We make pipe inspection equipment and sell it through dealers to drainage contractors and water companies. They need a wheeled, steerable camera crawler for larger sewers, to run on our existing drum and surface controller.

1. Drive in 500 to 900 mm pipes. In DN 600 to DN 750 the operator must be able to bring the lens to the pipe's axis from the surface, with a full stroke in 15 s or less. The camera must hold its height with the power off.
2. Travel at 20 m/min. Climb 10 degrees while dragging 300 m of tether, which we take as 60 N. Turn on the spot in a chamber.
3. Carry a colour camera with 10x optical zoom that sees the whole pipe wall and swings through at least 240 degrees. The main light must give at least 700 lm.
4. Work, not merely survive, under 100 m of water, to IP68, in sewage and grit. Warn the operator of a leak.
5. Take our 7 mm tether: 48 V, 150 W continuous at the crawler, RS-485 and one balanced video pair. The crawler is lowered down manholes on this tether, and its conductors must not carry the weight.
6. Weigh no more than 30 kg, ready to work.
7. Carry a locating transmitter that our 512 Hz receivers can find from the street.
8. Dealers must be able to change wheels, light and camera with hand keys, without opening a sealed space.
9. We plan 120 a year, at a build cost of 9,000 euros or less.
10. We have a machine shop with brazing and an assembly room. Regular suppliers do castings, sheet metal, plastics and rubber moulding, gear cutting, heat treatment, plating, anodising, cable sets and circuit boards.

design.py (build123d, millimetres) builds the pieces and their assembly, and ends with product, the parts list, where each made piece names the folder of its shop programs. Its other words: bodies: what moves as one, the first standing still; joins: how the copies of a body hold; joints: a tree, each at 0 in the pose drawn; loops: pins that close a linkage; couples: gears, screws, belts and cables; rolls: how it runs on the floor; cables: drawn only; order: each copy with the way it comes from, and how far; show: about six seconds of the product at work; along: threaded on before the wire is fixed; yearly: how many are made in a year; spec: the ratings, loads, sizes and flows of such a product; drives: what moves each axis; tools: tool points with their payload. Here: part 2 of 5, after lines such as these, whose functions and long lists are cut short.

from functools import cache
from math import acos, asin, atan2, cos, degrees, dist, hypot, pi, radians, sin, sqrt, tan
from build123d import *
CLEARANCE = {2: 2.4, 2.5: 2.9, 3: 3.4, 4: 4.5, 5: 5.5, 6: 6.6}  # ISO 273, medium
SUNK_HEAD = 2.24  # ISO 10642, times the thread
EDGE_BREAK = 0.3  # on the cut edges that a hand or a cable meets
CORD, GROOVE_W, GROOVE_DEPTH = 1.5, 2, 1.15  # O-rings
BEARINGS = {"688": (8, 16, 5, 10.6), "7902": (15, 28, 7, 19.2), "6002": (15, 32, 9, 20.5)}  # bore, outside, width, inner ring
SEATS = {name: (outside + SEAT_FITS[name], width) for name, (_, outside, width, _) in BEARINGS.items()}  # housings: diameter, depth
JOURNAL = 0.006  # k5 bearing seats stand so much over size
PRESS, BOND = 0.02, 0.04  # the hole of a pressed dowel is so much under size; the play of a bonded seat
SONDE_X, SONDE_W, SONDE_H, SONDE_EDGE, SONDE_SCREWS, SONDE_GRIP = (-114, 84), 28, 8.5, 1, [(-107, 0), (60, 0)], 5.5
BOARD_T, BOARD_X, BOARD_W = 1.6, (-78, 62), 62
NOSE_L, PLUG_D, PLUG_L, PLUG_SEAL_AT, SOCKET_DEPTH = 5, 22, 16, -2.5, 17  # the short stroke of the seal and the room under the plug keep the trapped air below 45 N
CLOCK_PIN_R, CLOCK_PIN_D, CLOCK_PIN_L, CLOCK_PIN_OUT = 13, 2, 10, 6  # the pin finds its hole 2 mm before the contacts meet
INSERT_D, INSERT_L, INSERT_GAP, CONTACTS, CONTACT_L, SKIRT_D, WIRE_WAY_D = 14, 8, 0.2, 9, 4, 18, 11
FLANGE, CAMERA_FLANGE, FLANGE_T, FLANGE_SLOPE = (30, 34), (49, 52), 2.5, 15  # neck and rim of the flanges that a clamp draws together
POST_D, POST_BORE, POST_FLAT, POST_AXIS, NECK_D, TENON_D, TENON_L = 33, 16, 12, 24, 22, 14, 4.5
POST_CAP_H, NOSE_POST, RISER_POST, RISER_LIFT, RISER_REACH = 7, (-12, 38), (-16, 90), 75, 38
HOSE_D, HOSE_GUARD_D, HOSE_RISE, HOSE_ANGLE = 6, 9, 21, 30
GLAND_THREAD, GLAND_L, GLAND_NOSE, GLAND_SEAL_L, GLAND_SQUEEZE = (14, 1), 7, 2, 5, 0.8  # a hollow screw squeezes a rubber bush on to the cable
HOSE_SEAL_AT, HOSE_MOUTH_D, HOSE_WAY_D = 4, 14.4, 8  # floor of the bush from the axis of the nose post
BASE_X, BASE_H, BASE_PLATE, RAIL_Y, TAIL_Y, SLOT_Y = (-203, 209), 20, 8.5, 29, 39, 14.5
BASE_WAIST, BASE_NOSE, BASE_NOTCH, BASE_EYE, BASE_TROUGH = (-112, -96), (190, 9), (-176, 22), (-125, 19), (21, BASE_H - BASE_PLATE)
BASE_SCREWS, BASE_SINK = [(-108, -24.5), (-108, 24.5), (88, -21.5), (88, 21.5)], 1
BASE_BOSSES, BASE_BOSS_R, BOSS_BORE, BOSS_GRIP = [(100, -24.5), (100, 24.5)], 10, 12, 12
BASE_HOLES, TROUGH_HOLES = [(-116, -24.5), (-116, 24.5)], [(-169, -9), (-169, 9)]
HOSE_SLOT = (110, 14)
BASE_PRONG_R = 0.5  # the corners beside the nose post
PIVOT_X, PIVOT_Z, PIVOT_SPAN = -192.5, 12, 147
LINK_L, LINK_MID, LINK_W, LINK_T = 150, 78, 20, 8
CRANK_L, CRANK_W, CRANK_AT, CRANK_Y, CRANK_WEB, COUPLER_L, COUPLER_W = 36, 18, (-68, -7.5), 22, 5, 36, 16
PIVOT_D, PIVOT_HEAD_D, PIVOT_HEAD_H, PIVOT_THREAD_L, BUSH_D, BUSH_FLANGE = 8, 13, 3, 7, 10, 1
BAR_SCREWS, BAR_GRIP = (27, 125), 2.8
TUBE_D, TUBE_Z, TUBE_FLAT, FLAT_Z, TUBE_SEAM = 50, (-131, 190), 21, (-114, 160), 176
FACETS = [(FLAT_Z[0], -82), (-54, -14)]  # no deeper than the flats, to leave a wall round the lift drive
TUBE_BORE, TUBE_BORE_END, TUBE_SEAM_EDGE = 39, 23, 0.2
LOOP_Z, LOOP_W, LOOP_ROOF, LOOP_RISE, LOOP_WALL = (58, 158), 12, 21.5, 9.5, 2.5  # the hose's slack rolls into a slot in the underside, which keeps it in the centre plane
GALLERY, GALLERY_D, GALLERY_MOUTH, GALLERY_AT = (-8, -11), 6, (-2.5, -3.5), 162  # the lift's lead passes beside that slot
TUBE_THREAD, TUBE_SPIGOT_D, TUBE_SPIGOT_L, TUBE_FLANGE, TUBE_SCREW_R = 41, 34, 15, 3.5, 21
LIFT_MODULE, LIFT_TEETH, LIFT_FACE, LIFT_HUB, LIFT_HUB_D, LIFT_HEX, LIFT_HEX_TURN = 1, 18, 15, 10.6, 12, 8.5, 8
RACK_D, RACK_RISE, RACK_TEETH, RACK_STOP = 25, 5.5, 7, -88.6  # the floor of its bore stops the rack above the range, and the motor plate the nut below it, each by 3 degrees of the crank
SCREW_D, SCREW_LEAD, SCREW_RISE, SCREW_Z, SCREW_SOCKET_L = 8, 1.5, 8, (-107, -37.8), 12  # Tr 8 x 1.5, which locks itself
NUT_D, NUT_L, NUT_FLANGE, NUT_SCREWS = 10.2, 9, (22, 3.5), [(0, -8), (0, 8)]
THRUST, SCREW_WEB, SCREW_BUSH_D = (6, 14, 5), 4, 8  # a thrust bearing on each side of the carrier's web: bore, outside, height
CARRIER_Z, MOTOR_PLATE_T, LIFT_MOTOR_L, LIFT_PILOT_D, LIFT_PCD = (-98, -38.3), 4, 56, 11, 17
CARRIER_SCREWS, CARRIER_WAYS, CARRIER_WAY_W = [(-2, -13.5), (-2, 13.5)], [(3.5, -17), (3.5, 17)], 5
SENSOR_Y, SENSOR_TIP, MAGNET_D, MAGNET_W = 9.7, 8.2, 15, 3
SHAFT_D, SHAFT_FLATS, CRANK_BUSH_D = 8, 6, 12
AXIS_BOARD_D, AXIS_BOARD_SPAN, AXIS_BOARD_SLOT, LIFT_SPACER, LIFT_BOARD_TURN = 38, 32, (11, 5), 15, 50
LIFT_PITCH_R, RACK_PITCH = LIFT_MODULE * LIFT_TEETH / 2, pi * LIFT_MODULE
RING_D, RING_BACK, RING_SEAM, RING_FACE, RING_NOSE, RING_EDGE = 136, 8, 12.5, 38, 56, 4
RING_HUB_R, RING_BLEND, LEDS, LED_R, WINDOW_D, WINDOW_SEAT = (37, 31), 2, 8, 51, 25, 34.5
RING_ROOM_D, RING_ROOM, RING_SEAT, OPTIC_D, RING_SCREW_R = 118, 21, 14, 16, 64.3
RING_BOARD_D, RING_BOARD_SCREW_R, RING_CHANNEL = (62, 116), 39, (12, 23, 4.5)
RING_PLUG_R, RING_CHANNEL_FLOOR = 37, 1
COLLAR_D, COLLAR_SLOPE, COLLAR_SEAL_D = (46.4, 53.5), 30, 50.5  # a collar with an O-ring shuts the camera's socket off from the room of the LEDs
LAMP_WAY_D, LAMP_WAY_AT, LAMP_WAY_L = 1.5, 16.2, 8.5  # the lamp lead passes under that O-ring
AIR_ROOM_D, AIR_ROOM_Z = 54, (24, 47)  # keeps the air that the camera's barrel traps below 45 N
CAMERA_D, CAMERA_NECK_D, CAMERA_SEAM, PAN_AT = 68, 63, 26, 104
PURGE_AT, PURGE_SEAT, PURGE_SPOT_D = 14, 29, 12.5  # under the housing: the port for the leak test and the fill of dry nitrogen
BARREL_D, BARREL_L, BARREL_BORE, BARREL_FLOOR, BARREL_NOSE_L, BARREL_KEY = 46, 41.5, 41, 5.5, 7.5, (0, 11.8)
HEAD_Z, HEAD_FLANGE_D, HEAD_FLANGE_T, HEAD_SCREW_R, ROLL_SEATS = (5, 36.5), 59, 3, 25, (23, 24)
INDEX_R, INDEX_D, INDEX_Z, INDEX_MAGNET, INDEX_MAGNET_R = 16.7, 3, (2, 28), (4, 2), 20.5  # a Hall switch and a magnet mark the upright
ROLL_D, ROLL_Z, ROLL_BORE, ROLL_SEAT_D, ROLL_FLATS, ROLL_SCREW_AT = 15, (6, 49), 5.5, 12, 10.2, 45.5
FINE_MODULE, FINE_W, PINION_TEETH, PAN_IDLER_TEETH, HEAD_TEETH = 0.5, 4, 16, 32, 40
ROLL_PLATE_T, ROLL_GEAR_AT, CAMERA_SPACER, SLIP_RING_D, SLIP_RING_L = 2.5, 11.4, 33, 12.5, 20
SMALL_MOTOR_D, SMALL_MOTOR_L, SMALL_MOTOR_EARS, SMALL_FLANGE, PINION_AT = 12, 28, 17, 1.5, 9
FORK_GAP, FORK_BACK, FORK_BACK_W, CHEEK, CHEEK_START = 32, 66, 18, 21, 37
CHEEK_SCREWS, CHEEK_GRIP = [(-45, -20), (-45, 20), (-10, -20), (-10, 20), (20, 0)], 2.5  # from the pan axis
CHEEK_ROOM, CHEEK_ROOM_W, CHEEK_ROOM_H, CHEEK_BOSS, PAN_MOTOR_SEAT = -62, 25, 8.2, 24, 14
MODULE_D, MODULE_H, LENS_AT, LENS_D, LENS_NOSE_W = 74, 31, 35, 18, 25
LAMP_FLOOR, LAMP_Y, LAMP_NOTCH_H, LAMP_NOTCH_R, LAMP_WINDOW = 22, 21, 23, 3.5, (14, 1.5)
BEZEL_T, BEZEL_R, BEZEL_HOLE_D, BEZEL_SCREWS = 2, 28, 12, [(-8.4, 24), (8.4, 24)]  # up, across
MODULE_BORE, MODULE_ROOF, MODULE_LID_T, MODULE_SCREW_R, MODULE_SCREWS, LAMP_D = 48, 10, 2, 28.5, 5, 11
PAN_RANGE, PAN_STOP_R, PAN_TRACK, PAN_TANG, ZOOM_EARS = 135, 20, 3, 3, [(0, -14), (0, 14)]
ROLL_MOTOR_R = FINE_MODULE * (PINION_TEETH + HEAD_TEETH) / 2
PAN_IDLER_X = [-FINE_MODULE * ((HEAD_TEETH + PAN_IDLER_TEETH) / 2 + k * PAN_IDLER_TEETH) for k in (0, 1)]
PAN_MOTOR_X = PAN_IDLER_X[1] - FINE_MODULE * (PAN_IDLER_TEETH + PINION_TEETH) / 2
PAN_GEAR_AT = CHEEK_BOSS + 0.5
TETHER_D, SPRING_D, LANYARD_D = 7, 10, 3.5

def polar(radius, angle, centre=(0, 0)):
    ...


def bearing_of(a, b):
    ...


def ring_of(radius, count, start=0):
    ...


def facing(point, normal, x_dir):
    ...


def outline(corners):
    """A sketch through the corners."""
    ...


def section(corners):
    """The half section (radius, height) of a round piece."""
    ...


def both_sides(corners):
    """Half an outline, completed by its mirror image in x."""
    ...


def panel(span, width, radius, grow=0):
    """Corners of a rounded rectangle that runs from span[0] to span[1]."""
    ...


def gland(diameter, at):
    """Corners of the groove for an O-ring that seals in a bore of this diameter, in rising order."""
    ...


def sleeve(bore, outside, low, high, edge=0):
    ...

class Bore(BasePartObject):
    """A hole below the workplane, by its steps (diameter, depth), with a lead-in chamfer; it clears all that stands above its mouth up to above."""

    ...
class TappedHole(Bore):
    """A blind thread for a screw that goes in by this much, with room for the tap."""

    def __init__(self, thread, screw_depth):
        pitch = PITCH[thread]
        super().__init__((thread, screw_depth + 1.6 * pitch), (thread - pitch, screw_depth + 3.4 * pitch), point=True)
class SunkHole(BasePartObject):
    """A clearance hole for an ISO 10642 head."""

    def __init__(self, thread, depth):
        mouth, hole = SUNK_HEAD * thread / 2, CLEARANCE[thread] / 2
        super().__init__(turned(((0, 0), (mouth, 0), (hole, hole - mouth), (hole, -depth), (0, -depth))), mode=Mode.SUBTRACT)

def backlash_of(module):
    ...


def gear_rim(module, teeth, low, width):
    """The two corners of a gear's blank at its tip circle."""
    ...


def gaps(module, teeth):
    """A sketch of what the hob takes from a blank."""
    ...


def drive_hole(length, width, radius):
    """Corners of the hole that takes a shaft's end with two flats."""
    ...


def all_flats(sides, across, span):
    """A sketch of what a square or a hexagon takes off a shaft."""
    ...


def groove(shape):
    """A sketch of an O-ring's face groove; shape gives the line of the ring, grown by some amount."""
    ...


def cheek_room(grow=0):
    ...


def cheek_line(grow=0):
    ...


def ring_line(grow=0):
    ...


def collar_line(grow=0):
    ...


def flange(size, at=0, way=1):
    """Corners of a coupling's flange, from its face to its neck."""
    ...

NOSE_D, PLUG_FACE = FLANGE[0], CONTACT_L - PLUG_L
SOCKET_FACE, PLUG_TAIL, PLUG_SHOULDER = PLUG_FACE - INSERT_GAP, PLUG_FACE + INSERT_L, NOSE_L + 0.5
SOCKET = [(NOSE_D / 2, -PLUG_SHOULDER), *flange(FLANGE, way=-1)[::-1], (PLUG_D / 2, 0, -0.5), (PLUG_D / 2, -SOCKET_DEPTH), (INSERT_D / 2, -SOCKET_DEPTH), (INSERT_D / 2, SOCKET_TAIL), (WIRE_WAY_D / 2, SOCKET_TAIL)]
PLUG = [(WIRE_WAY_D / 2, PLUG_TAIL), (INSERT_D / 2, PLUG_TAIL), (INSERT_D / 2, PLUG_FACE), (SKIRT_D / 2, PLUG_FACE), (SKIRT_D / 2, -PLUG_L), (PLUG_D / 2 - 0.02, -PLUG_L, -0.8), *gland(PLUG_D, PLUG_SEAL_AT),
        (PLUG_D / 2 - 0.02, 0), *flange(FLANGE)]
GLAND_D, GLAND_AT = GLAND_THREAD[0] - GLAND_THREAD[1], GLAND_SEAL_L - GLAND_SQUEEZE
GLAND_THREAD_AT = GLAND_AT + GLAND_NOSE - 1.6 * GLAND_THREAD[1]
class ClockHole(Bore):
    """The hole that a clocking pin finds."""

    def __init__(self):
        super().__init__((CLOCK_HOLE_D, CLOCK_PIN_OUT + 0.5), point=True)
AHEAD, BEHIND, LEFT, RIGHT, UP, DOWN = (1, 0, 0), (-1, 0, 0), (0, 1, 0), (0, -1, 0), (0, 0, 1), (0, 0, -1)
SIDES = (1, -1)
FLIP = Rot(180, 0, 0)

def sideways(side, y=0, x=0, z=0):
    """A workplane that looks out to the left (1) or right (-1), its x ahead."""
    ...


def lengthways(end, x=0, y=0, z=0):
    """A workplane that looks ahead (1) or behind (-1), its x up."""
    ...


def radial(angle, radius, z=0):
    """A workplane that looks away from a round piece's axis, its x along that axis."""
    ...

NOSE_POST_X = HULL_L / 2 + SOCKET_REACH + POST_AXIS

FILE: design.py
def make_base():
    tail = [(BASE_WAIST[1], RAIL_Y, 12), (BASE_WAIST[0], TAIL_Y, 12), (BASE_X[0], TAIL_Y, 4), (BASE_X[0], BASE_NOTCH[1], 3), (*BASE_NOTCH, 10)]
    boss_x = BASE_BOSSES[0][0]
    with BuildPart() as base:
        with BuildSketch() as plan:
            add(outline(both_sides([(BASE_X[1], BASE_NOSE[1], 2), (BASE_NOSE[0], RAIL_Y, 8), *tail])))
            with Locations(BASE_BOSSES):
                Circle(BASE_BOSS_R)
            fillet([v for v in plan.vertices() if abs(abs(v.Y) - RAIL_Y) < 0.01 and abs(v.X - boss_x) < BASE_BOSS_R], 4)
        extrude(amount=BASE_H)
        with BuildSketch(Plane.XY.offset(BASE_PLATE)):  # ahead of the bosses and between the rails the base is a thin plate
            add(outline(panel((boss_x, BASE_X[1] + 1), 2 * TAIL_Y, 0)))
            add(outline(panel((0, boss_x), 2 * SLOT_Y, 0)))
            with Locations(BASE_BOSSES):
                Circle(BASE_BOSS_R, mode=Mode.SUBTRACT)
        extrude(amount=BASE_H, mode=Mode.SUBTRACT)
        with BuildSketch():
            add(outline(panel((BASE_EYE[0], SONDE_X[1] + 1), 2 * SLOT_Y, SLOT_Y)))
            add(outline(panel((HOSE_SLOT[0], BASE_X[1] + HOSE_SLOT[1]), HOSE_SLOT[1], HOSE_SLOT[1] / 2)))
            with Locations((BASE_EYE[0], 0)):
                Circle(BASE_EYE[1])
            with Locations((NOSE_POST_X, 0)):
                Circle(POST_D / 2 + 0.25)
        extrude(amount=BASE_H, mode=Mode.SUBTRACT)
        prongs = base.edges().filter_by(Axis.Z).filter_by_position(Axis.X, NOSE_POST_X - POST_D, BASE_X[1] + 1)
        fillet([edge for edge in prongs if abs(abs(edge.center().Y) - HOSE_SLOT[1] / 2) < 0.01], BASE_PRONG_R)
        with BuildSketch(Plane(lengthways(1, BASE_EYE[0], z=BASE_H - BASE_TROUGH[1] + BASE_TROUGH[0]))):  # trough for the folded tube
            Circle(BASE_TROUGH[0])
        extrude(amount=BASE_X[0] - BASE_EYE[0], mode=Mode.SUBTRACT)
        with Locations((0, 0, BASE_H)):
            with Locations(BASE_SCREWS):
                Bore((10, BASE_SINK), (CLEARANCE[5], BASE_H))
            with Locations(BASE_BOSSES):
                Bore((BOSS_BORE, BASE_H - BOSS_GRIP), (CLEARANCE[5], BASE_H))
            with Locations(BASE_HOLES):
                Bore((8, BASE_H))
            with Locations(TROUGH_HOLES):
                Bore((3, BASE_H))
        with Locations([sideways(side, y, x, PIVOT_Z) for side in SIDES for x, y in ((PIVOT_X, TAIL_Y), (PIVOT_X + PIVOT_SPAN, RAIL_Y))]):
            TappedHole(6, PIVOT_THREAD_L)
    return base.part


class PivotEye(Bore):
    """The counterbore for a pivot screw's head, and the seat of its bush."""

    def __init__(self):
        super().__init__((PIVOT_HEAD_D + 0.6, PIVOT_HEAD_H), (BUSH_D, LINK_T))


class GlandSeat(Bore):
    """The seat of a sealing bush and the thread of its gland screw above the workplane, and the hose's way below."""

    def __init__(self, depth):
        super().__init__((GLAND_THREAD[0], -GLAND_THREAD_AT), (GLAND_D, 0), (HOSE_WAY_D, depth), above=POST_D)


GLAND_BORE, GLAND_SLOT = TETHER_D + 0.3, (2, 1.5)
GLAND_SCREW = [(GLAND_BORE / 2, 0), (GLAND_D / 2 - 0.2, 0), (GLAND_D / 2 - 0.2, GLAND_NOSE), (GLAND_THREAD[0] / 2, GLAND_NOSE), (GLAND_THREAD[0] / 2, GLAND_L, -0.5), (GLAND_BORE / 2, GLAND_L, -0.8)]


def make_gland_screw():
    with BuildPart() as screw:
        revolve(section(GLAND_SCREW), Axis.Z)
        extrude(Pos(Z=GLAND_L) * outline(panel((-GLAND_D, GLAND_D), GLAND_SLOT[0], 0)), GLAND_SLOT[1], dir=DOWN, mode=Mode.SUBTRACT)  # for a split tubular key
    return screw.part


def make_link():
    with BuildPart() as link:
        with BuildSketch() as plan:
            add(outline(panel((0, LINK_L), 0, 0, LINK_W / 2)))
            with Locations((LINK_MID, 0)):
                Circle(LINK_W / 2 + 1.5)
            fillet([v for v in plan.vertices() if abs(v.X - LINK_MID) < LINK_W and abs(abs(v.Y) - LINK_W / 2) < 0.01], 10)
        extrude(amount=LINK_T)
        with Locations([(x, 0, LINK_T) for x in (0, LINK_MID, LINK_L)]):
            PivotEye()
    return link.part


def make_side_bar():
    with BuildPart() as bar:
        extrude(outline(panel((0, PIVOT_SPAN), 0, 0, LINK_W / 2)), RAIL_Y - TUBE_FLAT, dir=UP)
        with BuildSketch():
            Circle(LINK_W / 2)
        extrude(amount=TAIL_Y - TUBE_FLAT)
        with Locations((0, 0, TAIL_Y - TUBE_FLAT)):
            TappedHole(6, PIVOT_THREAD_L)
        with Locations((0, 0, RAIL_Y - TUBE_FLAT)):
            with Locations((PIVOT_SPAN, 0)):
                Bore((6, RAIL_Y - TUBE_FLAT))
            with Locations([(x, 0) for x in BAR_SCREWS]):
                Bore((9.5, RAIL_Y - TUBE_FLAT - BAR_GRIP), (CLEARANCE[5], RAIL_Y - TUBE_FLAT))
    return bar.part


def make_crank():
    with BuildPart() as crank:
        extrude(outline(panel((0, CRANK_L), 0, 0, CRANK_W / 2)), LINK_T, dir=UP)
        extrude(outline(drive_hole(SHAFT_FLATS, SHAFT_FLATS, 0.5)), LINK_T, dir=UP, mode=Mode.SUBTRACT)
        with Locations((0, 0, LINK_T)):
            Bore((12, LINK_T - CRANK_WEB))
            with Locations((CRANK_L, 0)):
                Bore((6, LINK_T))
    return crank.part


def make_coupler():
    with BuildPart() as coupler:
        extrude(outline(panel((0, COUPLER_L), 0, 0, COUPLER_W / 2)), LINK_T, dir=UP)
        with Locations((0, 0, LINK_T)):
            PivotEye()
            with Locations((COUPLER_L, 0)):
                Bore((6, LINK_T))
    return coupler.part


TUBE_THREAD_L, TUBE_RELIEF, TUBE_FLOOR = 5, 2, TUBE_Z[1] - TUBE_SPIGOT_L - 1
TUBE_PORT = Pos(LOOP_RISE, 0, LOOP_Z[1] + LOOP_WALL)  # its gland is tightened from the front, before the socket goes in
TUBE = [(TUBE_THREAD / 2, TUBE_Z[0]), (TUBE_D / 2, TUBE_Z[0], -0.5), (TUBE_D / 2, TUBE_SEAM - 0.5, -TUBE_SEAM_EDGE), (TUBE_D / 2 - 0.4, TUBE_SEAM - 0.5), (TUBE_D / 2 - 0.4, TUBE_SEAM + 0.5),
        (TUBE_D / 2, TUBE_SEAM + 0.5, -TUBE_SEAM_EDGE), (TUBE_D / 2, TUBE_Z[1], -0.5), (TUBE_SPIGOT_D / 2, TUBE_Z[1], -0.8), (TUBE_SPIGOT_D / 2, TUBE_FLOOR),
        (0, TUBE_FLOOR), (0, TUBE_BORE_END), (TUBE_BORE / 2, TUBE_BORE_END), (TUBE_BORE / 2, TUBE_Z[0] + TUBE_THREAD_L + TUBE_RELIEF, -0.5),
        (TUBE_THREAD / 2 + 0.2, TUBE_Z[0] + TUBE_THREAD_L + TUBE_RELIEF), (TUBE_THREAD / 2 + 0.2, TUBE_Z[0] + TUBE_THREAD_L), (TUBE_THREAD / 2, TUBE_Z[0] + TUBE_THREAD_L)]


def make_tube():
    with BuildPart() as tube:
        revolve(section(TUBE), Axis.Z)
        for angle, span in [(90, FLAT_Z), (-90, FLAT_Z)] + [(angle, span) for angle in (135, -135) for span in FACETS]:
            extrude(radial(angle, TUBE_FLAT) * outline(panel(span, TUBE_D, 0)), TUBE_D / 4, dir=(*polar(1, angle), 0), mode=Mode.SUBTRACT)
        with Locations([radial(angle, TUBE_FLAT, z) for angle in (90, -90) for z in BAR_SCREWS]):
            TappedHole(5, 10 - BAR_GRIP)
        with Locations(sideways(1, TUBE_FLAT, CRANK_AT[1], CRANK_AT[0])):
            Bore((CRANK_BUSH_D, 2 * TUBE_FLAT + 1), above=1)
        extrude(radial(0, LOOP_ROOF) * outline(panel(LOOP_Z, LOOP_W, LOOP_W / 2)), TUBE_D, dir=BEHIND, mode=Mode.SUBTRACT)
        with Locations(TUBE_PORT):
            GlandSeat(LOOP_WALL + LOOP_W / 2)
        with BuildSketch(Plane.XY.offset(GALLERY_AT)):
            SlotCenterPoint((Vector(GALLERY) + Vector(GALLERY_MOUTH)) / 2, GALLERY, GALLERY_D)
        extrude(amount=TUBE_FLOOR - GALLERY_AT, mode=Mode.SUBTRACT)
        with Locations((*GALLERY, GALLERY_AT)):
            Bore((GALLERY_D, GALLERY_AT - TUBE_BORE_END))
        with Locations((0, 0, TUBE_Z[1])), Locations(ring_of(TUBE_SCREW_R, 4, 45)):
            TappedHole(3, 10 - TUBE_FLANGE)
    return tube.part


TUBE_CAP_T, TUBE_CAP_L, TUBE_CAP_SEAL = 3, 13, 10
TUBE_CAP = [(0, -TUBE_CAP_T), (TUBE_D / 2, -TUBE_CAP_T, -0.5), (TUBE_D / 2, 0), (TUBE_BORE / 2 + 0.2, 0), (TUBE_BORE / 2 + 0.2, TUBE_RELIEF), (TUBE_THREAD / 2, TUBE_RELIEF),
            (TUBE_THREAD / 2, TUBE_THREAD_L + 1.3, -0.6), (TUBE_BORE / 2 - 0.02, TUBE_THREAD_L + 1.3), *gland(TUBE_BORE, TUBE_CAP_SEAL), (TUBE_BORE / 2 - 0.02, TUBE_CAP_L, -0.6), (0, TUBE_CAP_L)]


def make_tube_cap():
    with BuildPart() as cap:
        revolve(section(TUBE_CAP), Axis.Z)
        with Locations(Pos(Z=-TUBE_CAP_T) * FLIP), Locations(ring_of(14, 2)):  # for a pin spanner
            Bore((4, 4), point=True)
        with Locations((0, 0, TUBE_CAP_L)):  # leak test port
            Bore((5, TUBE_CAP_L + TUBE_CAP_T))
    return cap.part


TUBE_SOCKET_SEAT = -PLUG_SHOULDER - TUBE_FLANGE
TUBE_SOCKET_SEAL = TUBE_SOCKET_SEAT - 8
TUBE_SOCKET = [(WIRE_WAY_D / 2, TUBE_SOCKET_SEAT - TUBE_SPIGOT_L, -2.5), (TUBE_SPIGOT_D / 2 - 0.02, TUBE_SOCKET_SEAT - TUBE_SPIGOT_L, -0.8), *gland(TUBE_SPIGOT_D, TUBE_SOCKET_SEAL),
               (TUBE_SPIGOT_D / 2 - 0.02, TUBE_SOCKET_SEAT), (TUBE_D / 2, TUBE_SOCKET_SEAT), (TUBE_D / 2, -PLUG_SHOULDER, -0.3), *SOCKET]


def make_tube_socket():
    with BuildPart() as socket:
        revolve(section(TUBE_SOCKET), Axis.Z)
        with Locations((CLOCK_PIN_R, 0)):
            ClockHole()
        with Locations((0, 0, -PLUG_SHOULDER)), Locations(ring_of(TUBE_SCREW_R, 4, 45)):
            SunkHole(3, TUBE_FLANGE)
    return socket.part


RACK_L, RACK_LINE = RACK_TEETH * RACK_PITCH, CRANK_AT[1] + LIFT_PITCH_R - RACK_RISE  # the pitch line, from the rack's axis
LIFT_CARRIER = sleeve(0, TUBE_BORE - 0.06, *CARRIER_Z, 0.5)
PINION_ROOM = LIFT_PITCH_R + 2.5 * LIFT_MODULE
PINION_ROOM_FLOOR = CRANK_AT[1] + PINION_ROOM - 1
LIFT_SPACERS = ring_of(AXIS_BOARD_SPAN / 2, 2, LIFT_BOARD_TURN)
THRUST_BORE, WEB_Z = THRUST[1] + 0.2, (CARRIER_Z[0], CARRIER_Z[0] + SCREW_WEB)
CARRIER_WAY_FLOOR = CARRIER_WAYS[1][1] - CARRIER_WAY_W / 2


def lead_ways():
    """A sketch of the two open grooves in which the leads pass the lift drive."""
    with BuildSketch() as sketch:
        for x, y in CARRIER_WAYS:
            with Locations((x, y + y / abs(y) * CARRIER_WAY_W / 2)):
                Rectangle(CARRIER_WAY_W, 2 * CARRIER_WAY_W)
    return sketch.sketch


def make_lift_carrier():
    length = CARRIER_Z[1] - CARRIER_Z[0]
    with BuildPart() as carrier:
        revolve(section(LIFT_CARRIER), Axis.Z)
        extrude(Pos(Z=CARRIER_Z[0]) * lead_ways(), length, dir=UP, mode=Mode.SUBTRACT)
        with Locations((0, 0, CARRIER_Z[1])):
            with Locations((RACK_RISE, 0)):
                Bore((RACK_D, CARRIER_Z[1] - RACK_STOP), lead=0.3)
            with Locations((SCREW_RISE, 0)):
                Bore((THRUST_BORE, length - SCREW_WEB), (SCREW_BUSH_D, length))
            with Locations(CARRIER_SCREWS):
                TappedHole(3, 10 - MOTOR_PLATE_T)
        with BuildSketch(Plane(radial(180, -PINION_ROOM_FLOOR, CRANK_AT[0]))):  # room of the pinion
            RectangleRounded(2 * PINION_ROOM, 2 * LIFT_HUB + 0.4, 3.5)
        extrude(amount=TUBE_BORE, mode=Mode.SUBTRACT)
        with Locations(sideways(1, TUBE_BORE / 2, CRANK_AT[1], CRANK_AT[0])):
            Bore((CRANK_BUSH_D + BOND, TUBE_BORE))
        with Locations(Pos(Z=CARRIER_Z[0]) * FLIP):
            with Locations((CRANK_AT[1], -SENSOR_Y)):
                Bore((4, CRANK_AT[0] - SENSOR_TIP - CARRIER_Z[0]))
            with Locations([(x, -y) for x, y in LIFT_SPACERS]):
                TappedHole(2, 4)
    return carrier.part


LIFT_MOTOR_PLATE = sleeve(0, TUBE_BORE - 0.4, 0, MOTOR_PLATE_T)
LIFT_STOP_D = SCREW_D + 0.3  # passes the screw, and stops the nut
LIFT_MOTOR_SCREWS = [polar(LIFT_PCD / 2, angle, (SCREW_RISE, 0)) for angle in (60, 180, 300)]


def make_lift_motor_plate():
    with BuildPart() as plate:
        revolve(section(LIFT_MOTOR_PLATE), Axis.Z)
        for place in CARRIER_WAYS:  # open notches, wider than the leads' ways
            extrude(Rot(Z=bearing_of((0, 0), place)) * outline(panel((hypot(*place), TUBE_BORE), 0, 0, CARRIER_WAY_W / 2 + 1)), MOTOR_PLATE_T, dir=UP, mode=Mode.SUBTRACT)
        with Locations((0, 0, MOTOR_PLATE_T)):
            with Locations((SCREW_RISE, 0)):
                Bore((LIFT_PILOT_D, 2.2), (LIFT_STOP_D, MOTOR_PLATE_T))
            with Locations(CARRIER_SCREWS):
                Bore((CLEARANCE[3], MOTOR_PLATE_T))
        with Locations(FLIP), Locations(LIFT_MOTOR_SCREWS):
            SunkHole(2, MOTOR_PLATE_T)
    return plate.part


RACK_FIT, RACK_SCREW_X, RACK_HOLE_D = RACK_D - 0.05, SCREW_RISE - RACK_RISE, SCREW_D + 0.3
RACK = sleeve(0, RACK_FIT, -RACK_L / 2, RACK_L / 2, 0.4)


def make_lift_rack():
    root, tip = RACK_LINE + 1.25 * LIFT_MODULE, RACK_LINE - LIFT_MODULE
    half = lambda x: RACK_PITCH / 4 + backlash_of(LIFT_MODULE) / 2 + (RACK_LINE - x) * tan(radians(20))
    with BuildPart() as rack:
        revolve(section(RACK), Axis.Z)
        split(bisect_by=Plane.YZ.offset(tip))
        with BuildSketch(Plane.XZ):
            with GridLocations(0, RACK_PITCH, 1, RACK_TEETH + 1):
                add(outline(both_sides([(root, half(root)), (tip - 1, half(tip - 1))])))
        extrude(amount=RACK_D / 2, both=True, mode=Mode.SUBTRACT)
        with Locations((RACK_SCREW_X, 0, RACK_L / 2)):
            Bore((RACK_HOLE_D, RACK_L))
            with Locations(NUT_SCREWS):
                TappedHole(3, 8 - NUT_FLANGE[1])
    return rack.part


LIFT_PINION = both_sides([(LIFT_HEX / 2, -LIFT_HUB), (LIFT_HUB_D / 2, -LIFT_HUB), (LIFT_HUB_D / 2, -LIFT_FACE / 2), gear_rim(LIFT_MODULE, LIFT_TEETH, -LIFT_FACE / 2, LIFT_FACE)[0]])


def make_lift_pinion():
    with BuildPart() as pinion:
        revolve(section(LIFT_PINION), Axis.Z)
        extrude(gaps(LIFT_MODULE, LIFT_TEETH), LIFT_FACE / 2, both=True, mode=Mode.SUBTRACT)
        with BuildSketch():
            RegularPolygon(LIFT_HEX / 2, 6, major_radius=False)
        extrude(amount=LIFT_HUB, both=True, mode=Mode.SUBTRACT)
    return pinion.part


CRANK_SHAFT_D, CRANK_SHAFT_END = SHAFT_D - 0.04, CRANK_Y + CRANK_WEB - 0.2
HEX_SPAN = (0.1 - LIFT_HUB, LIFT_HUB - 0.1)
CRANK_SHAFT = both_sides([(0, -CRANK_SHAFT_END), (CRANK_SHAFT_D / 2, -CRANK_SHAFT_END, -0.4), (CRANK_SHAFT_D / 2, HEX_SPAN[0]), (LIFT_HEX / 2 + 0.55, HEX_SPAN[0], -0.5)])


def flats(across, span):
    """A sketch of what two flats, square to y, take off a shaft."""
    with BuildSketch(Plane.XY.offset(span[0])) as sketch:
        with Locations((0, across / 2 + 5), (0, -across / 2 - 5)):
            Rectangle(4 * across, 10)
    return sketch.sketch


def make_crank_shaft():
    with BuildPart() as shaft:
        revolve(section(CRANK_SHAFT), Axis.Z)
        for span in ((CRANK_Y, CRANK_SHAFT_END), (-CRANK_SHAFT_END, -CRANK_Y)):
            extrude(all_flats(4, SHAFT_FLATS, span), span[1] - span[0], mode=Mode.SUBTRACT)
        extrude(Rot(Z=LIFT_HEX_TURN) * all_flats(6, LIFT_HEX - 0.1, HEX_SPAN), HEX_SPAN[1] - HEX_SPAN[0], mode=Mode.SUBTRACT)
        with Locations(Pos(Z=CRANK_SHAFT_END), FLIP * Pos(Z=CRANK_SHAFT_END)):
            TappedHole(4, 8)
    return shaft.part


CRANK_BUSH_FACE = CRANK_Y - 0.15
CRANK_BUSH = [(SHAFT_D / 2, LIFT_HUB + 0.15, -0.3), ((CRANK_BUSH_D - BOND) / 2, LIFT_HUB + 0.15, -0.4), ((CRANK_BUSH_D - BOND) / 2, TUBE_FLAT), (7.5, TUBE_FLAT), (7.5, CRANK_BUSH_FACE),
              (SHAFT_D / 2 + GROOVE_DEPTH, CRANK_BUSH_FACE), (SHAFT_D / 2 + GROOVE_DEPTH, CRANK_BUSH_FACE - GROOVE_W), (SHAFT_D / 2, CRANK_BUSH_FACE - GROOVE_W)]


def make_crank_bush():
    with BuildPart() as bush:
        revolve(section(CRANK_BUSH), Axis.Z)
    return bush.part


def make_axis_board():
    with BuildPart() as board:
        with BuildSketch():
            Circle(AXIS_BOARD_D / 2)
            SlotOverall(*AXIS_BOARD_SLOT, mode=Mode.SUBTRACT)  # passes the bus plug
            with Locations(ring_of(AXIS_BOARD_SPAN / 2, 2)):
                Circle(1.1, mode=Mode.SUBTRACT)
        extrude(amount=BOARD_T)
    return board.part


class StubSeat(Bore):
    """The spot face and cross bore in which a plug or socket is brazed to a post."""

    def __init__(self):
        super().__init__((NECK_D + 0.5, 0), (TENON_D, POST_FLAT), above=POST_D / 2)


NOSE_POST_SECTION = [(POST_BORE / 2, NOSE_POST[0]), (POST_D / 2, NOSE_POST[0], -0.3), (POST_D / 2, NOSE_POST[1], -1), (0, NOSE_POST[1]), (0, HOSE_RISE - 5), (POST_BORE / 2, HOSE_RISE - 5)]
RISER_POST_SECTION = [(0, RISER_POST[0]), (POST_D / 2, RISER_POST[0], 4), (POST_D / 2, RISER_POST[1], -0.3), (POST_BORE / 2, RISER_POST[1]), (POST_BORE / 2, RISER_POST[0] + 7), (0, RISER_POST[0] + 7)]
HOSE_WAY = (-cos(radians(HOSE_ANGLE)), 0, sin(radians(HOSE_ANGLE)))
HOSE_PORT = facing((0, 0, HOSE_RISE), HOSE_WAY, LEFT) * Pos(Z=HOSE_SEAL_AT)


def make_nose_post():
    with BuildPart() as post:
        revolve(section(NOSE_POST_SECTION), Axis.Z)
        with Locations(radial(180, POST_FLAT)):
            StubSeat()
        with Locations(HOSE_PORT):
            GlandSeat(HOSE_SEAL_AT + 10)
            with Locations((0, 0, GLAND_AT + GLAND_L)):  # a square start for the tap
                Bore((HOSE_MOUTH_D, 0), above=POST_D)
        with Locations((0, 10, NOSE_POST[1])):
            Bore((2.5, 1.5), point=True)
    return post.part


def make_riser_post():
    with BuildPart() as post:
        revolve(section(RISER_POST_SECTION), Axis.Z)
        with Locations(radial(180, POST_FLAT), radial(0, POST_FLAT, RISER_LIFT)):
            StubSeat()
    return post.part


POST_CAP = [(0, -3.5), ((POST_BORE - BOND) / 2, -3.5, -0.4), ((POST_BORE - BOND) / 2, 0), (POST_D / 2, 0, -0.3), (POST_D / 2, POST_CAP_H, 6), (0, POST_CAP_H)]  # a separate dome closes each post's drilled bore


def make_post_cap():
    with BuildPart() as cap:
        revolve(section(POST_CAP), Axis.Z)
        with Locations((0, 0, POST_CAP_H)):
            Bore((2.5, 1.5), point=True)
    return cap.part


PLUG_NECK, SOCKET_NECK = POST_AXIS - POST_FLAT, POST_FLAT - RISER_REACH
PLUG_STUB = [*PLUG, (NOSE_D / 2, PLUG_SHOULDER, -0.4), (NECK_D / 2, PLUG_SHOULDER), (NECK_D / 2, PLUG_NECK), (TENON_D / 2 - 0.03, PLUG_NECK),
             (TENON_D / 2 - 0.03, PLUG_NECK + TENON_L, -0.3), (WIRE_WAY_D / 2, PLUG_NECK + TENON_L, -0.3)]
SOCKET_STUB = [(WIRE_WAY_D / 2, SOCKET_NECK - TENON_L, -0.3), (TENON_D / 2 - 0.03, SOCKET_NECK - TENON_L, -0.3), (TENON_D / 2 - 0.03, SOCKET_NECK), (NECK_D / 2, SOCKET_NECK),
               (NECK_D / 2, SOCKET_NECK + 5), (NOSE_D / 2, SOCKET_NECK + 5, -1), *SOCKET[1:]]


class ClockPinHole(Bore):
    def __init__(self):
        super().__init__((CLOCK_PIN_D + BOND, CLOCK_PIN_L - CLOCK_PIN_OUT), point=True)


CLOCK_PIN = Pos(CLOCK_PIN_R, 0) * FLIP


def make_plug_stub():
    with BuildPart() as stub:
        revolve(section(PLUG_STUB), Axis.Z)
        with Locations(CLOCK_PIN):
            ClockPinHole()
    return stub.part


def make_socket_stub():
    with BuildPart() as stub:
        revolve(section(SOCKET_STUB), Axis.Z)
        with Locations((CLOCK_PIN_R, 0)):
            ClockHole()
    return stub.part


# ---------------------------------------------------------------- Ring light

BARREL_END = -BARREL_L - BARREL_NOSE_L
CAMERA_INSERT_AT = BARREL_END + CONTACT_L
RING_INSERT_AT, RING_RECESS = RING_NOSE + CAMERA_INSERT_AT - INSERT_GAP, RING_NOSE + BARREL_END - 0.5
COLLAR_TOP = RING_ROOM - 0.05

on_collar = lambda z: COLLAR_D[1] / 2 + (COLLAR_TOP - z) * tan(radians(COLLAR_SLOPE))
COLLAR = [(on_collar(RING_SEAT), RING_SEAT), (COLLAR_D[1] / 2, COLLAR_TOP), (COLLAR_D[0] / 2, COLLAR_TOP), (COLLAR_D[0] / 2, RING_SEAT)]
LAMP_WAY = radial(180, on_collar(LAMP_WAY_AT), LAMP_WAY_AT) * Rot(Y=COLLAR_SLOPE)
RING_BACK_SECTION = [*PLUG, (NOSE_D / 2, RING_BACK), (RING_D / 2, RING_BACK, -1), (RING_D / 2, RING_SEAM, -0.4), (RING_ROOM_D / 2 - 0.05, RING_SEAM), (RING_ROOM_D / 2 - 0.05, RING_SEAT, -0.4),
                     *COLLAR, (SKIRT_D / 2 + 0.3, RING_SEAT, -0.3), (SKIRT_D / 2 + 0.3, RING_RECESS), (INSERT_D / 2, RING_RECESS), (INSERT_D / 2, RING_INSERT_AT - INSERT_L), (WIRE_WAY_D / 2, RING_INSERT_AT - INSERT_L)]
RING_SCREWS = ring_of(RING_SCREW_R, LEDS, 180 / LEDS)
RING_BOARD_SCREWS = ring_of(RING_BOARD_SCREW_R, 4, 45)


def make_ring_back():
    near, far, width = RING_CHANNEL
    with BuildPart() as back:
        revolve(section(RING_BACK_SECTION), Axis.Z)
        extrude(Pos(Z=RING_SEAT) * outline(panel((-near, 0), width, width / 2)), RING_SEAT - RING_CHANNEL_FLOOR, dir=DOWN, mode=Mode.SUBTRACT)  # way of the lamp lead, potted with the inserts
        extrude(Pos(Z=RING_SEAT) * outline(panel((-far, 0), width, width / 2)), 3, dir=DOWN, mode=Mode.SUBTRACT)
        with Locations(LAMP_WAY):
            Bore((LAMP_WAY_D, LAMP_WAY_L), above=1)
        with Locations(CLOCK_PIN):
            ClockPinHole()
        with Locations(Pos(Z=RING_BACK) * FLIP), Locations(RING_SCREWS):
            SunkHole(3, RING_SEAM - RING_BACK)
        with Locations((*BARREL_KEY, RING_SEAT)):
            ClockHole()
        with Locations((0, 0, RING_SEAT)), Locations(RING_BOARD_SCREWS):
            TappedHole(2, 4 - BOARD_T + 0.3)
    return back.part


RING_BODY = [(RING_ROOM_D / 2, RING_SEAM, -0.3), (RING_D / 2, RING_SEAM, -0.4), (RING_D / 2, RING_FACE, RING_EDGE), (RING_HUB_R[0], RING_FACE, RING_BLEND), (RING_HUB_R[1], RING_NOSE - PLUG_SHOULDER, -EDGE_BREAK),
             (CAMERA_FLANGE[0] / 2, RING_NOSE - PLUG_SHOULDER), *flange(CAMERA_FLANGE, RING_NOSE, -1)[::-1], (BARREL_D / 2, RING_NOSE, -0.6), (BARREL_D / 2, AIR_ROOM_Z[1]),
             *[(AIR_ROOM_D / 2, z) for z in AIR_ROOM_Z[::-1]], (BARREL_D / 2, AIR_ROOM_Z[0]), (BARREL_D / 2, RING_ROOM), (RING_ROOM_D / 2, RING_ROOM)]


def make_ring_body():
    with BuildPart() as body:
        revolve(section(RING_BODY), Axis.Z)
        with Locations((0, 0, RING_FACE)), Locations(ring_of(LED_R, LEDS)):
            Bore((WINDOW_D, RING_FACE - WINDOW_SEAT), (OPTIC_D - 0.2, RING_FACE - RING_ROOM))
        extrude(Pos(Z=RING_SEAM) * groove(ring_line), GROOVE_DEPTH, dir=UP, mode=Mode.SUBTRACT)
        extrude(Pos(Z=RING_ROOM) * groove(collar_line), GROOVE_DEPTH, dir=UP, mode=Mode.SUBTRACT)
        with Locations(Pos(Z=RING_SEAM) * FLIP), Locations(RING_SCREWS):
            TappedHole(3, 10 - RING_SEAM + RING_BACK)
    return body.part


def make_ring_board():
    with BuildPart() as board:
        with BuildSketch():
            Circle(RING_BOARD_D[1] / 2)
            Circle(RING_BOARD_D[0] / 2, mode=Mode.SUBTRACT)
            with Locations(RING_BOARD_SCREWS):
                Circle(1.1, mode=Mode.SUBTRACT)
        extrude(amount=BOARD_T)
    return board.part


# ---------------------------------------------------------------- Camera

BARREL_SEAL_AT, HEAD_SEAL_AT, ROLL_SEAL_AT = PLUG_SEAL_AT, 22, 39.5
CAMERA_TAIL = CAMERA_INSERT_AT + INSERT_L
CAMERA_HOUSING = [(WIRE_WAY_D / 2, CAMERA_TAIL), (INSERT_D / 2, CAMERA_TAIL), (INSERT_D / 2, CAMERA_INSERT_AT), (INSERT_D / 2 + 0.5, CAMERA_INSERT_AT), (INSERT_D / 2 + 0.5, BARREL_END),
                  (SKIRT_D / 2, BARREL_END, -0.4), (SKIRT_D / 2, -BARREL_L), (BARREL_D / 2 - 0.02, -BARREL_L, -1), *gland(BARREL_D, BARREL_SEAL_AT), (BARREL_D / 2 - 0.02, 0), *flange(CAMERA_FLANGE),
                  (CAMERA_FLANGE[0] / 2, PLUG_SHOULDER), (CAMERA_NECK_D / 2, PLUG_SHOULDER), (CAMERA_D / 2, CAMERA_SEAM - 6), (CAMERA_D / 2, CAMERA_SEAM, -0.4),
                  (BARREL_BORE / 2, CAMERA_SEAM, -0.8), (BARREL_BORE / 2, BARREL_FLOOR - BARREL_L), (WIRE_WAY_D / 2, BARREL_FLOOR - BARREL_L)]
BARREL_PIN = Pos(*BARREL_KEY, -BARREL_L) * FLIP
HEAD_SCREWS, PURGE_PORT = ring_of(HEAD_SCREW_R, 4, 45), radial(180, PURGE_SEAT, PURGE_AT)


def make_camera_housing():
    with BuildPart() as housing:
        revolve(section(CAMERA_HOUSING), Axis.Z)
        with Locations((0, 0, CAMERA_SEAM)), Locations(HEAD_SCREWS):
            TappedHole(3, 8 - HEAD_FLANGE_T)
        with Locations(BARREL_PIN):
            ClockPinHole()
        with Locations(PURGE_PORT):
            Bore((PURGE_SPOT_D, 0), (5, PURGE_SEAT / 2), above=CAMERA_D / 2 - PURGE_SEAT + 1)
    return housing.part


HEAD_BORE, HEAD_NOSE_D, HEAD_SHOULDER_D = SEATS["7902"][0], 34, 24
HEAD_RELIEF = [(BARREL_BORE / 2 - 0.5, HEAD_Z[0], -0.4), (BARREL_BORE / 2 - 0.5, PURGE_AT + 3), (BARREL_BORE / 2 - 0.02, PURGE_AT + 4)]  # lets the gas from the port pass
BEARING_HEAD = [(HEAD_BORE / 2, HEAD_Z[0], -0.3), *HEAD_RELIEF, *gland(BARREL_BORE, HEAD_SEAL_AT), (BARREL_BORE / 2 - 0.02, CAMERA_SEAM), (HEAD_FLANGE_D / 2, CAMERA_SEAM),
                (HEAD_FLANGE_D / 2, CAMERA_SEAM + HEAD_FLANGE_T), (HEAD_NOSE_D / 2, CAMERA_SEAM + HEAD_FLANGE_T), (HEAD_NOSE_D / 2, HEAD_Z[1], -0.4), (HEAD_BORE / 2, HEAD_Z[1], -0.5),
                (HEAD_BORE / 2, ROLL_SEATS[1]), (HEAD_SHOULDER_D / 2, ROLL_SEATS[1]), (HEAD_SHOULDER_D / 2, ROLL_SEATS[0]), (HEAD_BORE / 2, ROLL_SEATS[0])]
CAMERA_SPACERS = ring_of(AXIS_BOARD_SPAN / 2, 2, 90)
ROLL_MOTOR_SCREWS = [(-ROLL_MOTOR_R, side * SMALL_MOTOR_EARS / 2) for side in SIDES]


def make_bearing_head():
    with BuildPart() as head:
        revolve(section(BEARING_HEAD), Axis.Z)
        with Locations((0, 0, CAMERA_SEAM + HEAD_FLANGE_T)), Locations(HEAD_SCREWS):
            SunkHole(3, HEAD_FLANGE_T)
        with Locations(Pos(Z=HEAD_Z[0]) * FLIP):
            with Locations((-ROLL_MOTOR_R, 0)):  # room of the pinion
                Bore((10, ROLL_GEAR_AT + FINE_W + 0.6 - HEAD_Z[0]))
            with Locations(ROLL_MOTOR_SCREWS):  # room for the screws' tips
                Bore((2.5, 1.5), point=True)
            with Locations((INDEX_R, 0)):
                Bore((INDEX_D, INDEX_Z[1] - HEAD_Z[0]))
            with Locations(CAMERA_SPACERS):
                TappedHole(2, 6 - ROLL_PLATE_T)
    return head.part


ROLL_PLATE = sleeve(SLIP_RING_D, BARREL_BORE - 1, 0, ROLL_PLATE_T)


def make_roll_motor_plate():
    with BuildPart() as plate:
        revolve(section(ROLL_PLATE), Axis.Z)
        with Locations((0, 0, ROLL_PLATE_T)):
            with Locations((-ROLL_MOTOR_R, 0)):
                Bore((6, ROLL_PLATE_T))
            with Locations(ROLL_MOTOR_SCREWS):
                Bore((2, ROLL_PLATE_T))
            with Locations((INDEX_R, 0)):
                Bore((INDEX_D + 0.4, ROLL_PLATE_T))
            with Locations(CAMERA_SPACERS):
                Bore((CLEARANCE[2], ROLL_PLATE_T))
    return plate.part


ROLL_BACK, ROLL_COLLAR = ROLL_SEATS[0] - BEARINGS["7902"][2], ROLL_SEATS[1] + BEARINGS["7902"][2]
ROLL_THREAD_D, ROLL_SHOULDER, ROLL_COLLAR_D = 10, ROLL_BACK + 0.3, 19  # the nut preloads the bearings, back to back, through the gear
ROLL_SEAT_FIT, ROLL_FIT = ROLL_D + JOURNAL, ROLL_D - 0.04
ROLL_VENT_D = 1.5
ROLL_SHAFT = [(ROLL_BORE / 2, ROLL_Z[0]), (ROLL_THREAD_D / 2, ROLL_Z[0], -0.5), (ROLL_THREAD_D / 2, ROLL_GEAR_AT - 1), (4.45, ROLL_GEAR_AT - 1), (4.45, ROLL_GEAR_AT + 0.5),
              (ROLL_SEAT_D / 2, ROLL_GEAR_AT + 0.5, -0.3), (ROLL_SEAT_D / 2, ROLL_SHOULDER), (ROLL_SEAT_FIT / 2, ROLL_SHOULDER, -0.3), (ROLL_SEAT_FIT / 2, ROLL_COLLAR), (ROLL_COLLAR_D / 2, ROLL_COLLAR),
              (ROLL_COLLAR_D / 2, ROLL_COLLAR + 1), (ROLL_FIT / 2, ROLL_COLLAR + 1), *gland(ROLL_D, ROLL_SEAL_AT), (ROLL_FIT / 2, ROLL_Z[1], -0.6), (ROLL_BORE / 2, ROLL_Z[1])]


def make_roll_shaft():
    with BuildPart() as shaft:
        revolve(section(ROLL_SHAFT), Axis.Z)
        extrude(flats(ROLL_FLATS, (ROLL_GEAR_AT, ROLL_SHOULDER)), ROLL_SHOULDER - ROLL_GEAR_AT, mode=Mode.SUBTRACT)
        extrude(radial(0, ROLL_D / 2 - 1, ROLL_SCREW_AT) * outline(panel((-2.3, 2.3), ROLL_D, 0)), 2, dir=AHEAD, mode=Mode.SUBTRACT)  # flat for the fork's set screw
        extrude(radial(180, 0, ROLL_SCREW_AT) * outline(panel((-3.5, 8), 4.5, 2.25)), ROLL_D, dir=BEHIND, mode=Mode.SUBTRACT)  # the wires leave downward
        with Locations(radial(180, ROLL_D / 2, sum(ROLL_SEATS) / 2)):  # housing, fork and module share one fill of gas
            Bore((ROLL_VENT_D, ROLL_D / 2), above=1)
    return shaft.part


ROLL_GEAR = [(0, 0), *gear_rim(FINE_MODULE, HEAD_TEETH, 0, FINE_W), (9, FINE_W), (9, ROLL_BACK - ROLL_GEAR_AT), (0, ROLL_BACK - ROLL_GEAR_AT)]


def make_roll_gear():
    with BuildPart() as gear:
        revolve(section(ROLL_GEAR), Axis.Z)
        extrude(gaps(FINE_MODULE, HEAD_TEETH), FINE_W, dir=UP, mode=Mode.SUBTRACT)
        extrude(outline(drive_hole(ROLL_SEAT_D, ROLL_FLATS, 2)), 2 * FINE_W, dir=UP, mode=Mode.SUBTRACT)
    return gear.part


FORK_START, FORK_FRONT = CAMERA_SEAM + 0.5, PAN_AT + CAMERA_D / 2
FORK = [(HEAD_FLANGE_D / 2 + 0.5, FORK_START), (CAMERA_D / 2, FORK_START, -0.4), (CAMERA_D / 2, FORK_FRONT, CAMERA_D / 2), (0, FORK_FRONT), (0, ROLL_Z[1]), (ROLL_D / 2, ROLL_Z[1]),
        (ROLL_D / 2, HEAD_Z[1] + 0.5, -0.5), (HEAD_NOSE_D / 2 + 1, HEAD_Z[1] + 0.5), (HEAD_NOSE_D / 2 + 1, CAMERA_SEAM + HEAD_FLANGE_T + 1), (HEAD_FLANGE_D / 2 + 0.5, CAMERA_SEAM + HEAD_FLANGE_T + 1)]
PAN_SEAT = CHEEK_BOSS - BEARINGS["688"][2]
PAN_MOTOR_SCREWS = [(PAN_MOTOR_X, side * SMALL_MOTOR_EARS / 2) for side in SIDES]
STOP_PIN, INDEX_SEAT = (0, PAN_STOP_R), Pos(INDEX_MAGNET_R, 0, CAMERA_SEAM + HEAD_FLANGE_T + 1) * FLIP


def make_fork():
    top, bottom = radial(0, 0, PAN_AT), radial(180, 0, PAN_AT)
    back, reach = FORK_BACK - PAN_AT, CAMERA_D / 2 + 2
    with BuildPart() as fork:
        revolve(section(FORK), Axis.Z)
        gap = both_sides([(reach, reach), (back + FORK_BACK_W / 2 - reach, reach), (back, FORK_BACK_W / 2)])
        extrude(top * outline(gap), FORK_GAP / 2, both=True, mode=Mode.SUBTRACT)
        for cheek in (top, bottom):
            with BuildSketch(Plane(cheek * Pos(Z=CHEEK))):
                add(outline(panel((CHEEK_START - PAN_AT, reach), 2 * reach, 0)))
            extrude(amount=reach, mode=Mode.SUBTRACT)
            with BuildSketch(Plane(cheek * Pos(Z=CHEEK))):  # boss of the pan bearing
                Circle(10.5)
            extrude(amount=CHEEK_BOSS - CHEEK)
            with BuildSketch(Plane(cheek * Pos(Z=CHEEK))):
                add(groove(cheek_line))
            extrude(amount=-GROOVE_DEPTH, mode=Mode.SUBTRACT)
            with Locations(cheek * Pos(Z=CHEEK_BOSS)):
                Bore(SEATS["688"], (12, CHEEK_BOSS - PAN_SEAT + 0.2), (SHAFT_D + 2 * GROOVE_DEPTH, CHEEK_BOSS - PAN_SEAT + GROOVE_W), (SHAFT_D + 0.2, CHEEK_BOSS), lead=0.3)
            with Locations(cheek * Pos(Z=CHEEK)), Locations(CHEEK_SCREWS):
                Bore((2.5, CHEEK - FORK_GAP / 2))
        with BuildSketch(Plane(top * Pos(PAN_MOTOR_X, 0, PAN_MOTOR_SEAT))):  # seat of the pan motor
            SlotOverall(SMALL_MOTOR_EARS + 7, SMALL_MOTOR_D + 2, rotation=90)
        extrude(amount=CHEEK, mode=Mode.SUBTRACT)
        with Locations(top):
            with Locations((PAN_MOTOR_X, 0, PAN_MOTOR_SEAT)):
                Bore((SMALL_MOTOR_D + 0.2, PAN_MOTOR_SEAT + CHEEK))
            with Locations([(x, y, PAN_MOTOR_SEAT) for x, y in PAN_MOTOR_SCREWS]):
                TappedHole(2, 5 - SMALL_FLANGE)
            with Locations([(x, 0, CHEEK) for x in PAN_IDLER_X]):
                Bore((3 - PRESS, 4))
            with Locations((*STOP_PIN, CHEEK)):
                Bore((3, CHEEK - FORK_GAP / 2), lead=(SUNK_HEAD - 1) * 3 / 2)  # the stop is a countersunk screw; without it the module slides out
        with Locations(radial(0, CHEEK, ROLL_SCREW_AT)):
            Bore((4, CHEEK))
        with Locations(radial(180, CHEEK, ROLL_SCREW_AT)):  # way of the wires
            Bore((6, CHEEK))
        with Locations(INDEX_SEAT):
            Bore((INDEX_MAGNET[0] + 0.1, INDEX_MAGNET[1] + 0.5))
    return fork.part


def make_cheek_cover():
    radius, start = CAMERA_D / 2, CHEEK_START - PAN_AT + 0.2
    with BuildPart() as cover:
        revolve(Pos(Z=-CHEEK) * outline([(start, 0), (radius, 0), (radius, radius, radius), (start, radius)]), Axis((0, 0, -CHEEK), AHEAD))
        split(bisect_by=Plane.XY)
        extrude(cheek_room(), CHEEK_ROOM_H, dir=UP, mode=Mode.SUBTRACT)  # room of the gears or the wires
        with Locations((0, 0, CHEEK_GRIP)), Locations(CHEEK_SCREWS):
            Bore((5.2, 0), (CLEARANCE[2.5], CHEEK_GRIP), above=radius)
    return cover.part


MODULE_TOP, MODULE_SEAM = MODULE_H / 2, MODULE_LID_T - MODULE_H / 2
on_ball = lambda z: sqrt((MODULE_D / 2) ** 2 - z**2)
MODULE_SHELL = [(MODULE_BORE / 2, MODULE_SEAM, -0.5), (on_ball(MODULE_SEAM), MODULE_SEAM), (on_ball(MODULE_TOP), MODULE_TOP, 0, MODULE_D / 2), (0, MODULE_TOP), (0, MODULE_ROOF), (MODULE_BORE / 2, MODULE_ROOF)]
MODULE_SCREW_PLACES = ring_of(MODULE_SCREW_R, MODULE_SCREWS)
LENS_SEAT, LAMP_T, LAMP_WAY_Y = LENS_AT - 4, 3, LAMP_Y - 3
BEZEL_SEATS = [lengthways(1, LAMP_FLOOR) * Rot(Z=turn) for turn in (0, 180)]


def make_module_shell():
    with BuildPart() as shell:
        revolve(section(MODULE_SHELL), Axis.Z)
        split(bisect_by=Plane.YZ.offset(LENS_AT), keep=Keep.BOTTOM)
        with Locations(radial(0, LENS_AT)):
            Bore((LENS_D, LENS_AT - LENS_SEAT), (12, LENS_AT - 20), lead=1)
        for side in SIDES:
            with BuildSketch(Plane(lengthways(1, LAMP_FLOOR, side * (LENS_NOSE_W + MODULE_D) / 2))):
                RectangleRounded(LAMP_NOTCH_H, MODULE_D, LAMP_NOTCH_R)
            extrude(amount=MODULE_D / 2, mode=Mode.SUBTRACT)
            with Locations(lengthways(1, LAMP_FLOOR, side * LAMP_Y)):
                Bore(LAMP_WINDOW, (LAMP_D, LAMP_WINDOW[1] + LAMP_T))
            with Locations(lengthways(1, LAMP_FLOOR, side * LAMP_WAY_Y)):  # way of the lamp's lead
                Bore((3, LAMP_FLOOR - 10))
        with Locations(BEZEL_SEATS), Locations(BEZEL_SCREWS):
            TappedHole(2, 5 - BEZEL_T)
        extrude(Pos(Z=MODULE_TOP) * outline(drive_hole(SHAFT_D, SHAFT_FLATS, 1.2)), PAN_TANG, dir=DOWN, mode=Mode.SUBTRACT)  # takes the pan gear's tang
        with BuildSketch(Plane.XY.offset(MODULE_TOP)):  # track of the stop pin
            SlotArc(Edge.make_circle(PAN_STOP_R, start_angle=89 - PAN_RANGE, end_angle=91 + PAN_RANGE), 3.6)
        extrude(amount=-PAN_TRACK, mode=Mode.SUBTRACT)
        with Locations(Pos(Z=MODULE_SEAM) * FLIP), Locations(MODULE_SCREW_PLACES):
            TappedHole(2, 5 - MODULE_LID_T)
        with Locations(Pos(Z=MODULE_ROOF) * FLIP), Locations(ZOOM_EARS):
            TappedHole(2.5, 2.5)
    return shell.part


def make_lamp_bezel():
    with BuildPart() as bezel:
        with BuildSketch():
            with Locations((0, (LENS_NOSE_W + MODULE_D) / 2)):
                RectangleRounded(LAMP_NOTCH_H - 0.4, MODULE_D - 0.4, LAMP_NOTCH_R)
            Circle(BEZEL_R, mode=Mode.INTERSECT)
        extrude(amount=BEZEL_T)
        with Locations((0, 0, BEZEL_T)):
            with Locations((0, LAMP_Y)):
                Bore((BEZEL_HOLE_D, BEZEL_T))
            with Locations(BEZEL_SCREWS):
                SunkHole(2, BEZEL_T)
    return bezel.part


MODULE_SPIGOT, MODULE_SEAL_AT = MODULE_SEAM + 4, MODULE_SEAM + 2
PIVOT_THREAD, PIVOT_CONE, LEAD_GROOVE = (7, 0.75), 1.5, (2, 1)  # the pivot's thread passes its O-ring; a cone leads the ring on, and seats in the lid
MODULE_LID = [(PIVOT_THREAD[0] / 2, PIVOT_CONE - MODULE_TOP), (SHAFT_D / 2, -MODULE_TOP), (on_ball(MODULE_TOP), -MODULE_TOP), (on_ball(MODULE_SEAM), MODULE_SEAM), (MODULE_BORE / 2 - 0.02, MODULE_SEAM),
              *gland(MODULE_BORE, MODULE_SEAL_AT), (MODULE_BORE / 2 - 0.02, MODULE_SPIGOT, -0.3), (PIVOT_THREAD[0] / 2, MODULE_SPIGOT)]


def make_module_lid():
    with BuildPart() as lid:
        revolve(section(MODULE_LID), Axis.Z)
        with Locations(Pos(Z=-MODULE_TOP) * FLIP), Locations(MODULE_SCREW_PLACES):
            SunkHole(2, MODULE_LID_T)
        extrude(Pos(Z=-MODULE_TOP) * outline(panel((-MODULE_D / 2, 0), LEAD_GROOVE[0], 0)), LEAD_GROOVE[1], dir=UP, mode=Mode.SUBTRACT)  # the lead lies here while the module slides into the fork
    return lid.part


PAN_SEAT_R, PAN_HUB_R, PAN_GEAR_TOP = (SHAFT_D - 0.02) / 2, 5.2, CHEEK + CHEEK_ROOM_H - 0.15  # gear and pivot slide into the miniature bearings, which keep their own clearance
PULLER_L = 5
PAN_GEAR = [(0, MODULE_TOP - PAN_TANG + 0.2), (PAN_SEAT_R, MODULE_TOP - PAN_TANG + 0.2, -0.4), (PAN_SEAT_R, CHEEK_BOSS), (PAN_HUB_R, CHEEK_BOSS), (PAN_HUB_R, PAN_GEAR_AT),
            *gear_rim(FINE_MODULE, HEAD_TEETH, PAN_GEAR_AT, FINE_W), (3, PAN_GEAR_AT + FINE_W), (3, PAN_GEAR_TOP), (0, PAN_GEAR_TOP)]


def make_pan_gear():
    with BuildPart() as gear:
        revolve(section(PAN_GEAR), Axis.Z)
        extrude(Pos(Z=PAN_GEAR_AT) * gaps(FINE_MODULE, HEAD_TEETH), FINE_W, dir=UP, mode=Mode.SUBTRACT)
        extrude(flats(SHAFT_FLATS, (0, MODULE_TOP)), MODULE_TOP, mode=Mode.SUBTRACT)
        with Locations((0, 0, PAN_GEAR_TOP)):  # for a puller
            TappedHole(3, PULLER_L)
    return gear.part


PAN_IDLER_BORE = 3.04
PAN_IDLER = [(PAN_IDLER_BORE / 2, CHEEK + 0.1), (3.5, CHEEK + 0.1), (3.5, PAN_GEAR_AT), *gear_rim(FINE_MODULE, PAN_IDLER_TEETH, PAN_GEAR_AT, FINE_W), (3.5, PAN_GEAR_AT + FINE_W),
             (3.5, PAN_GEAR_TOP), (PAN_IDLER_BORE / 2, PAN_GEAR_TOP)]


def make_pan_idler():
    with BuildPart() as gear:
        revolve(section(PAN_IDLER), Axis.Z)
        extrude(Pos(Z=PAN_GEAR_AT) * gaps(FINE_MODULE, PAN_IDLER_TEETH), FINE_W, dir=UP, mode=Mode.SUBTRACT)
    return gear.part


PIVOT_TIP, PIVOT_HEAD, PIVOT_BORE = -MODULE_SPIGOT, (CHEEK_BOSS + 0.4, CHEEK_BOSS + 2), 4
PIVOT_RELIEF = (MODULE_TOP - PIVOT_CONE - 1.2, MODULE_TOP - PIVOT_CONE)
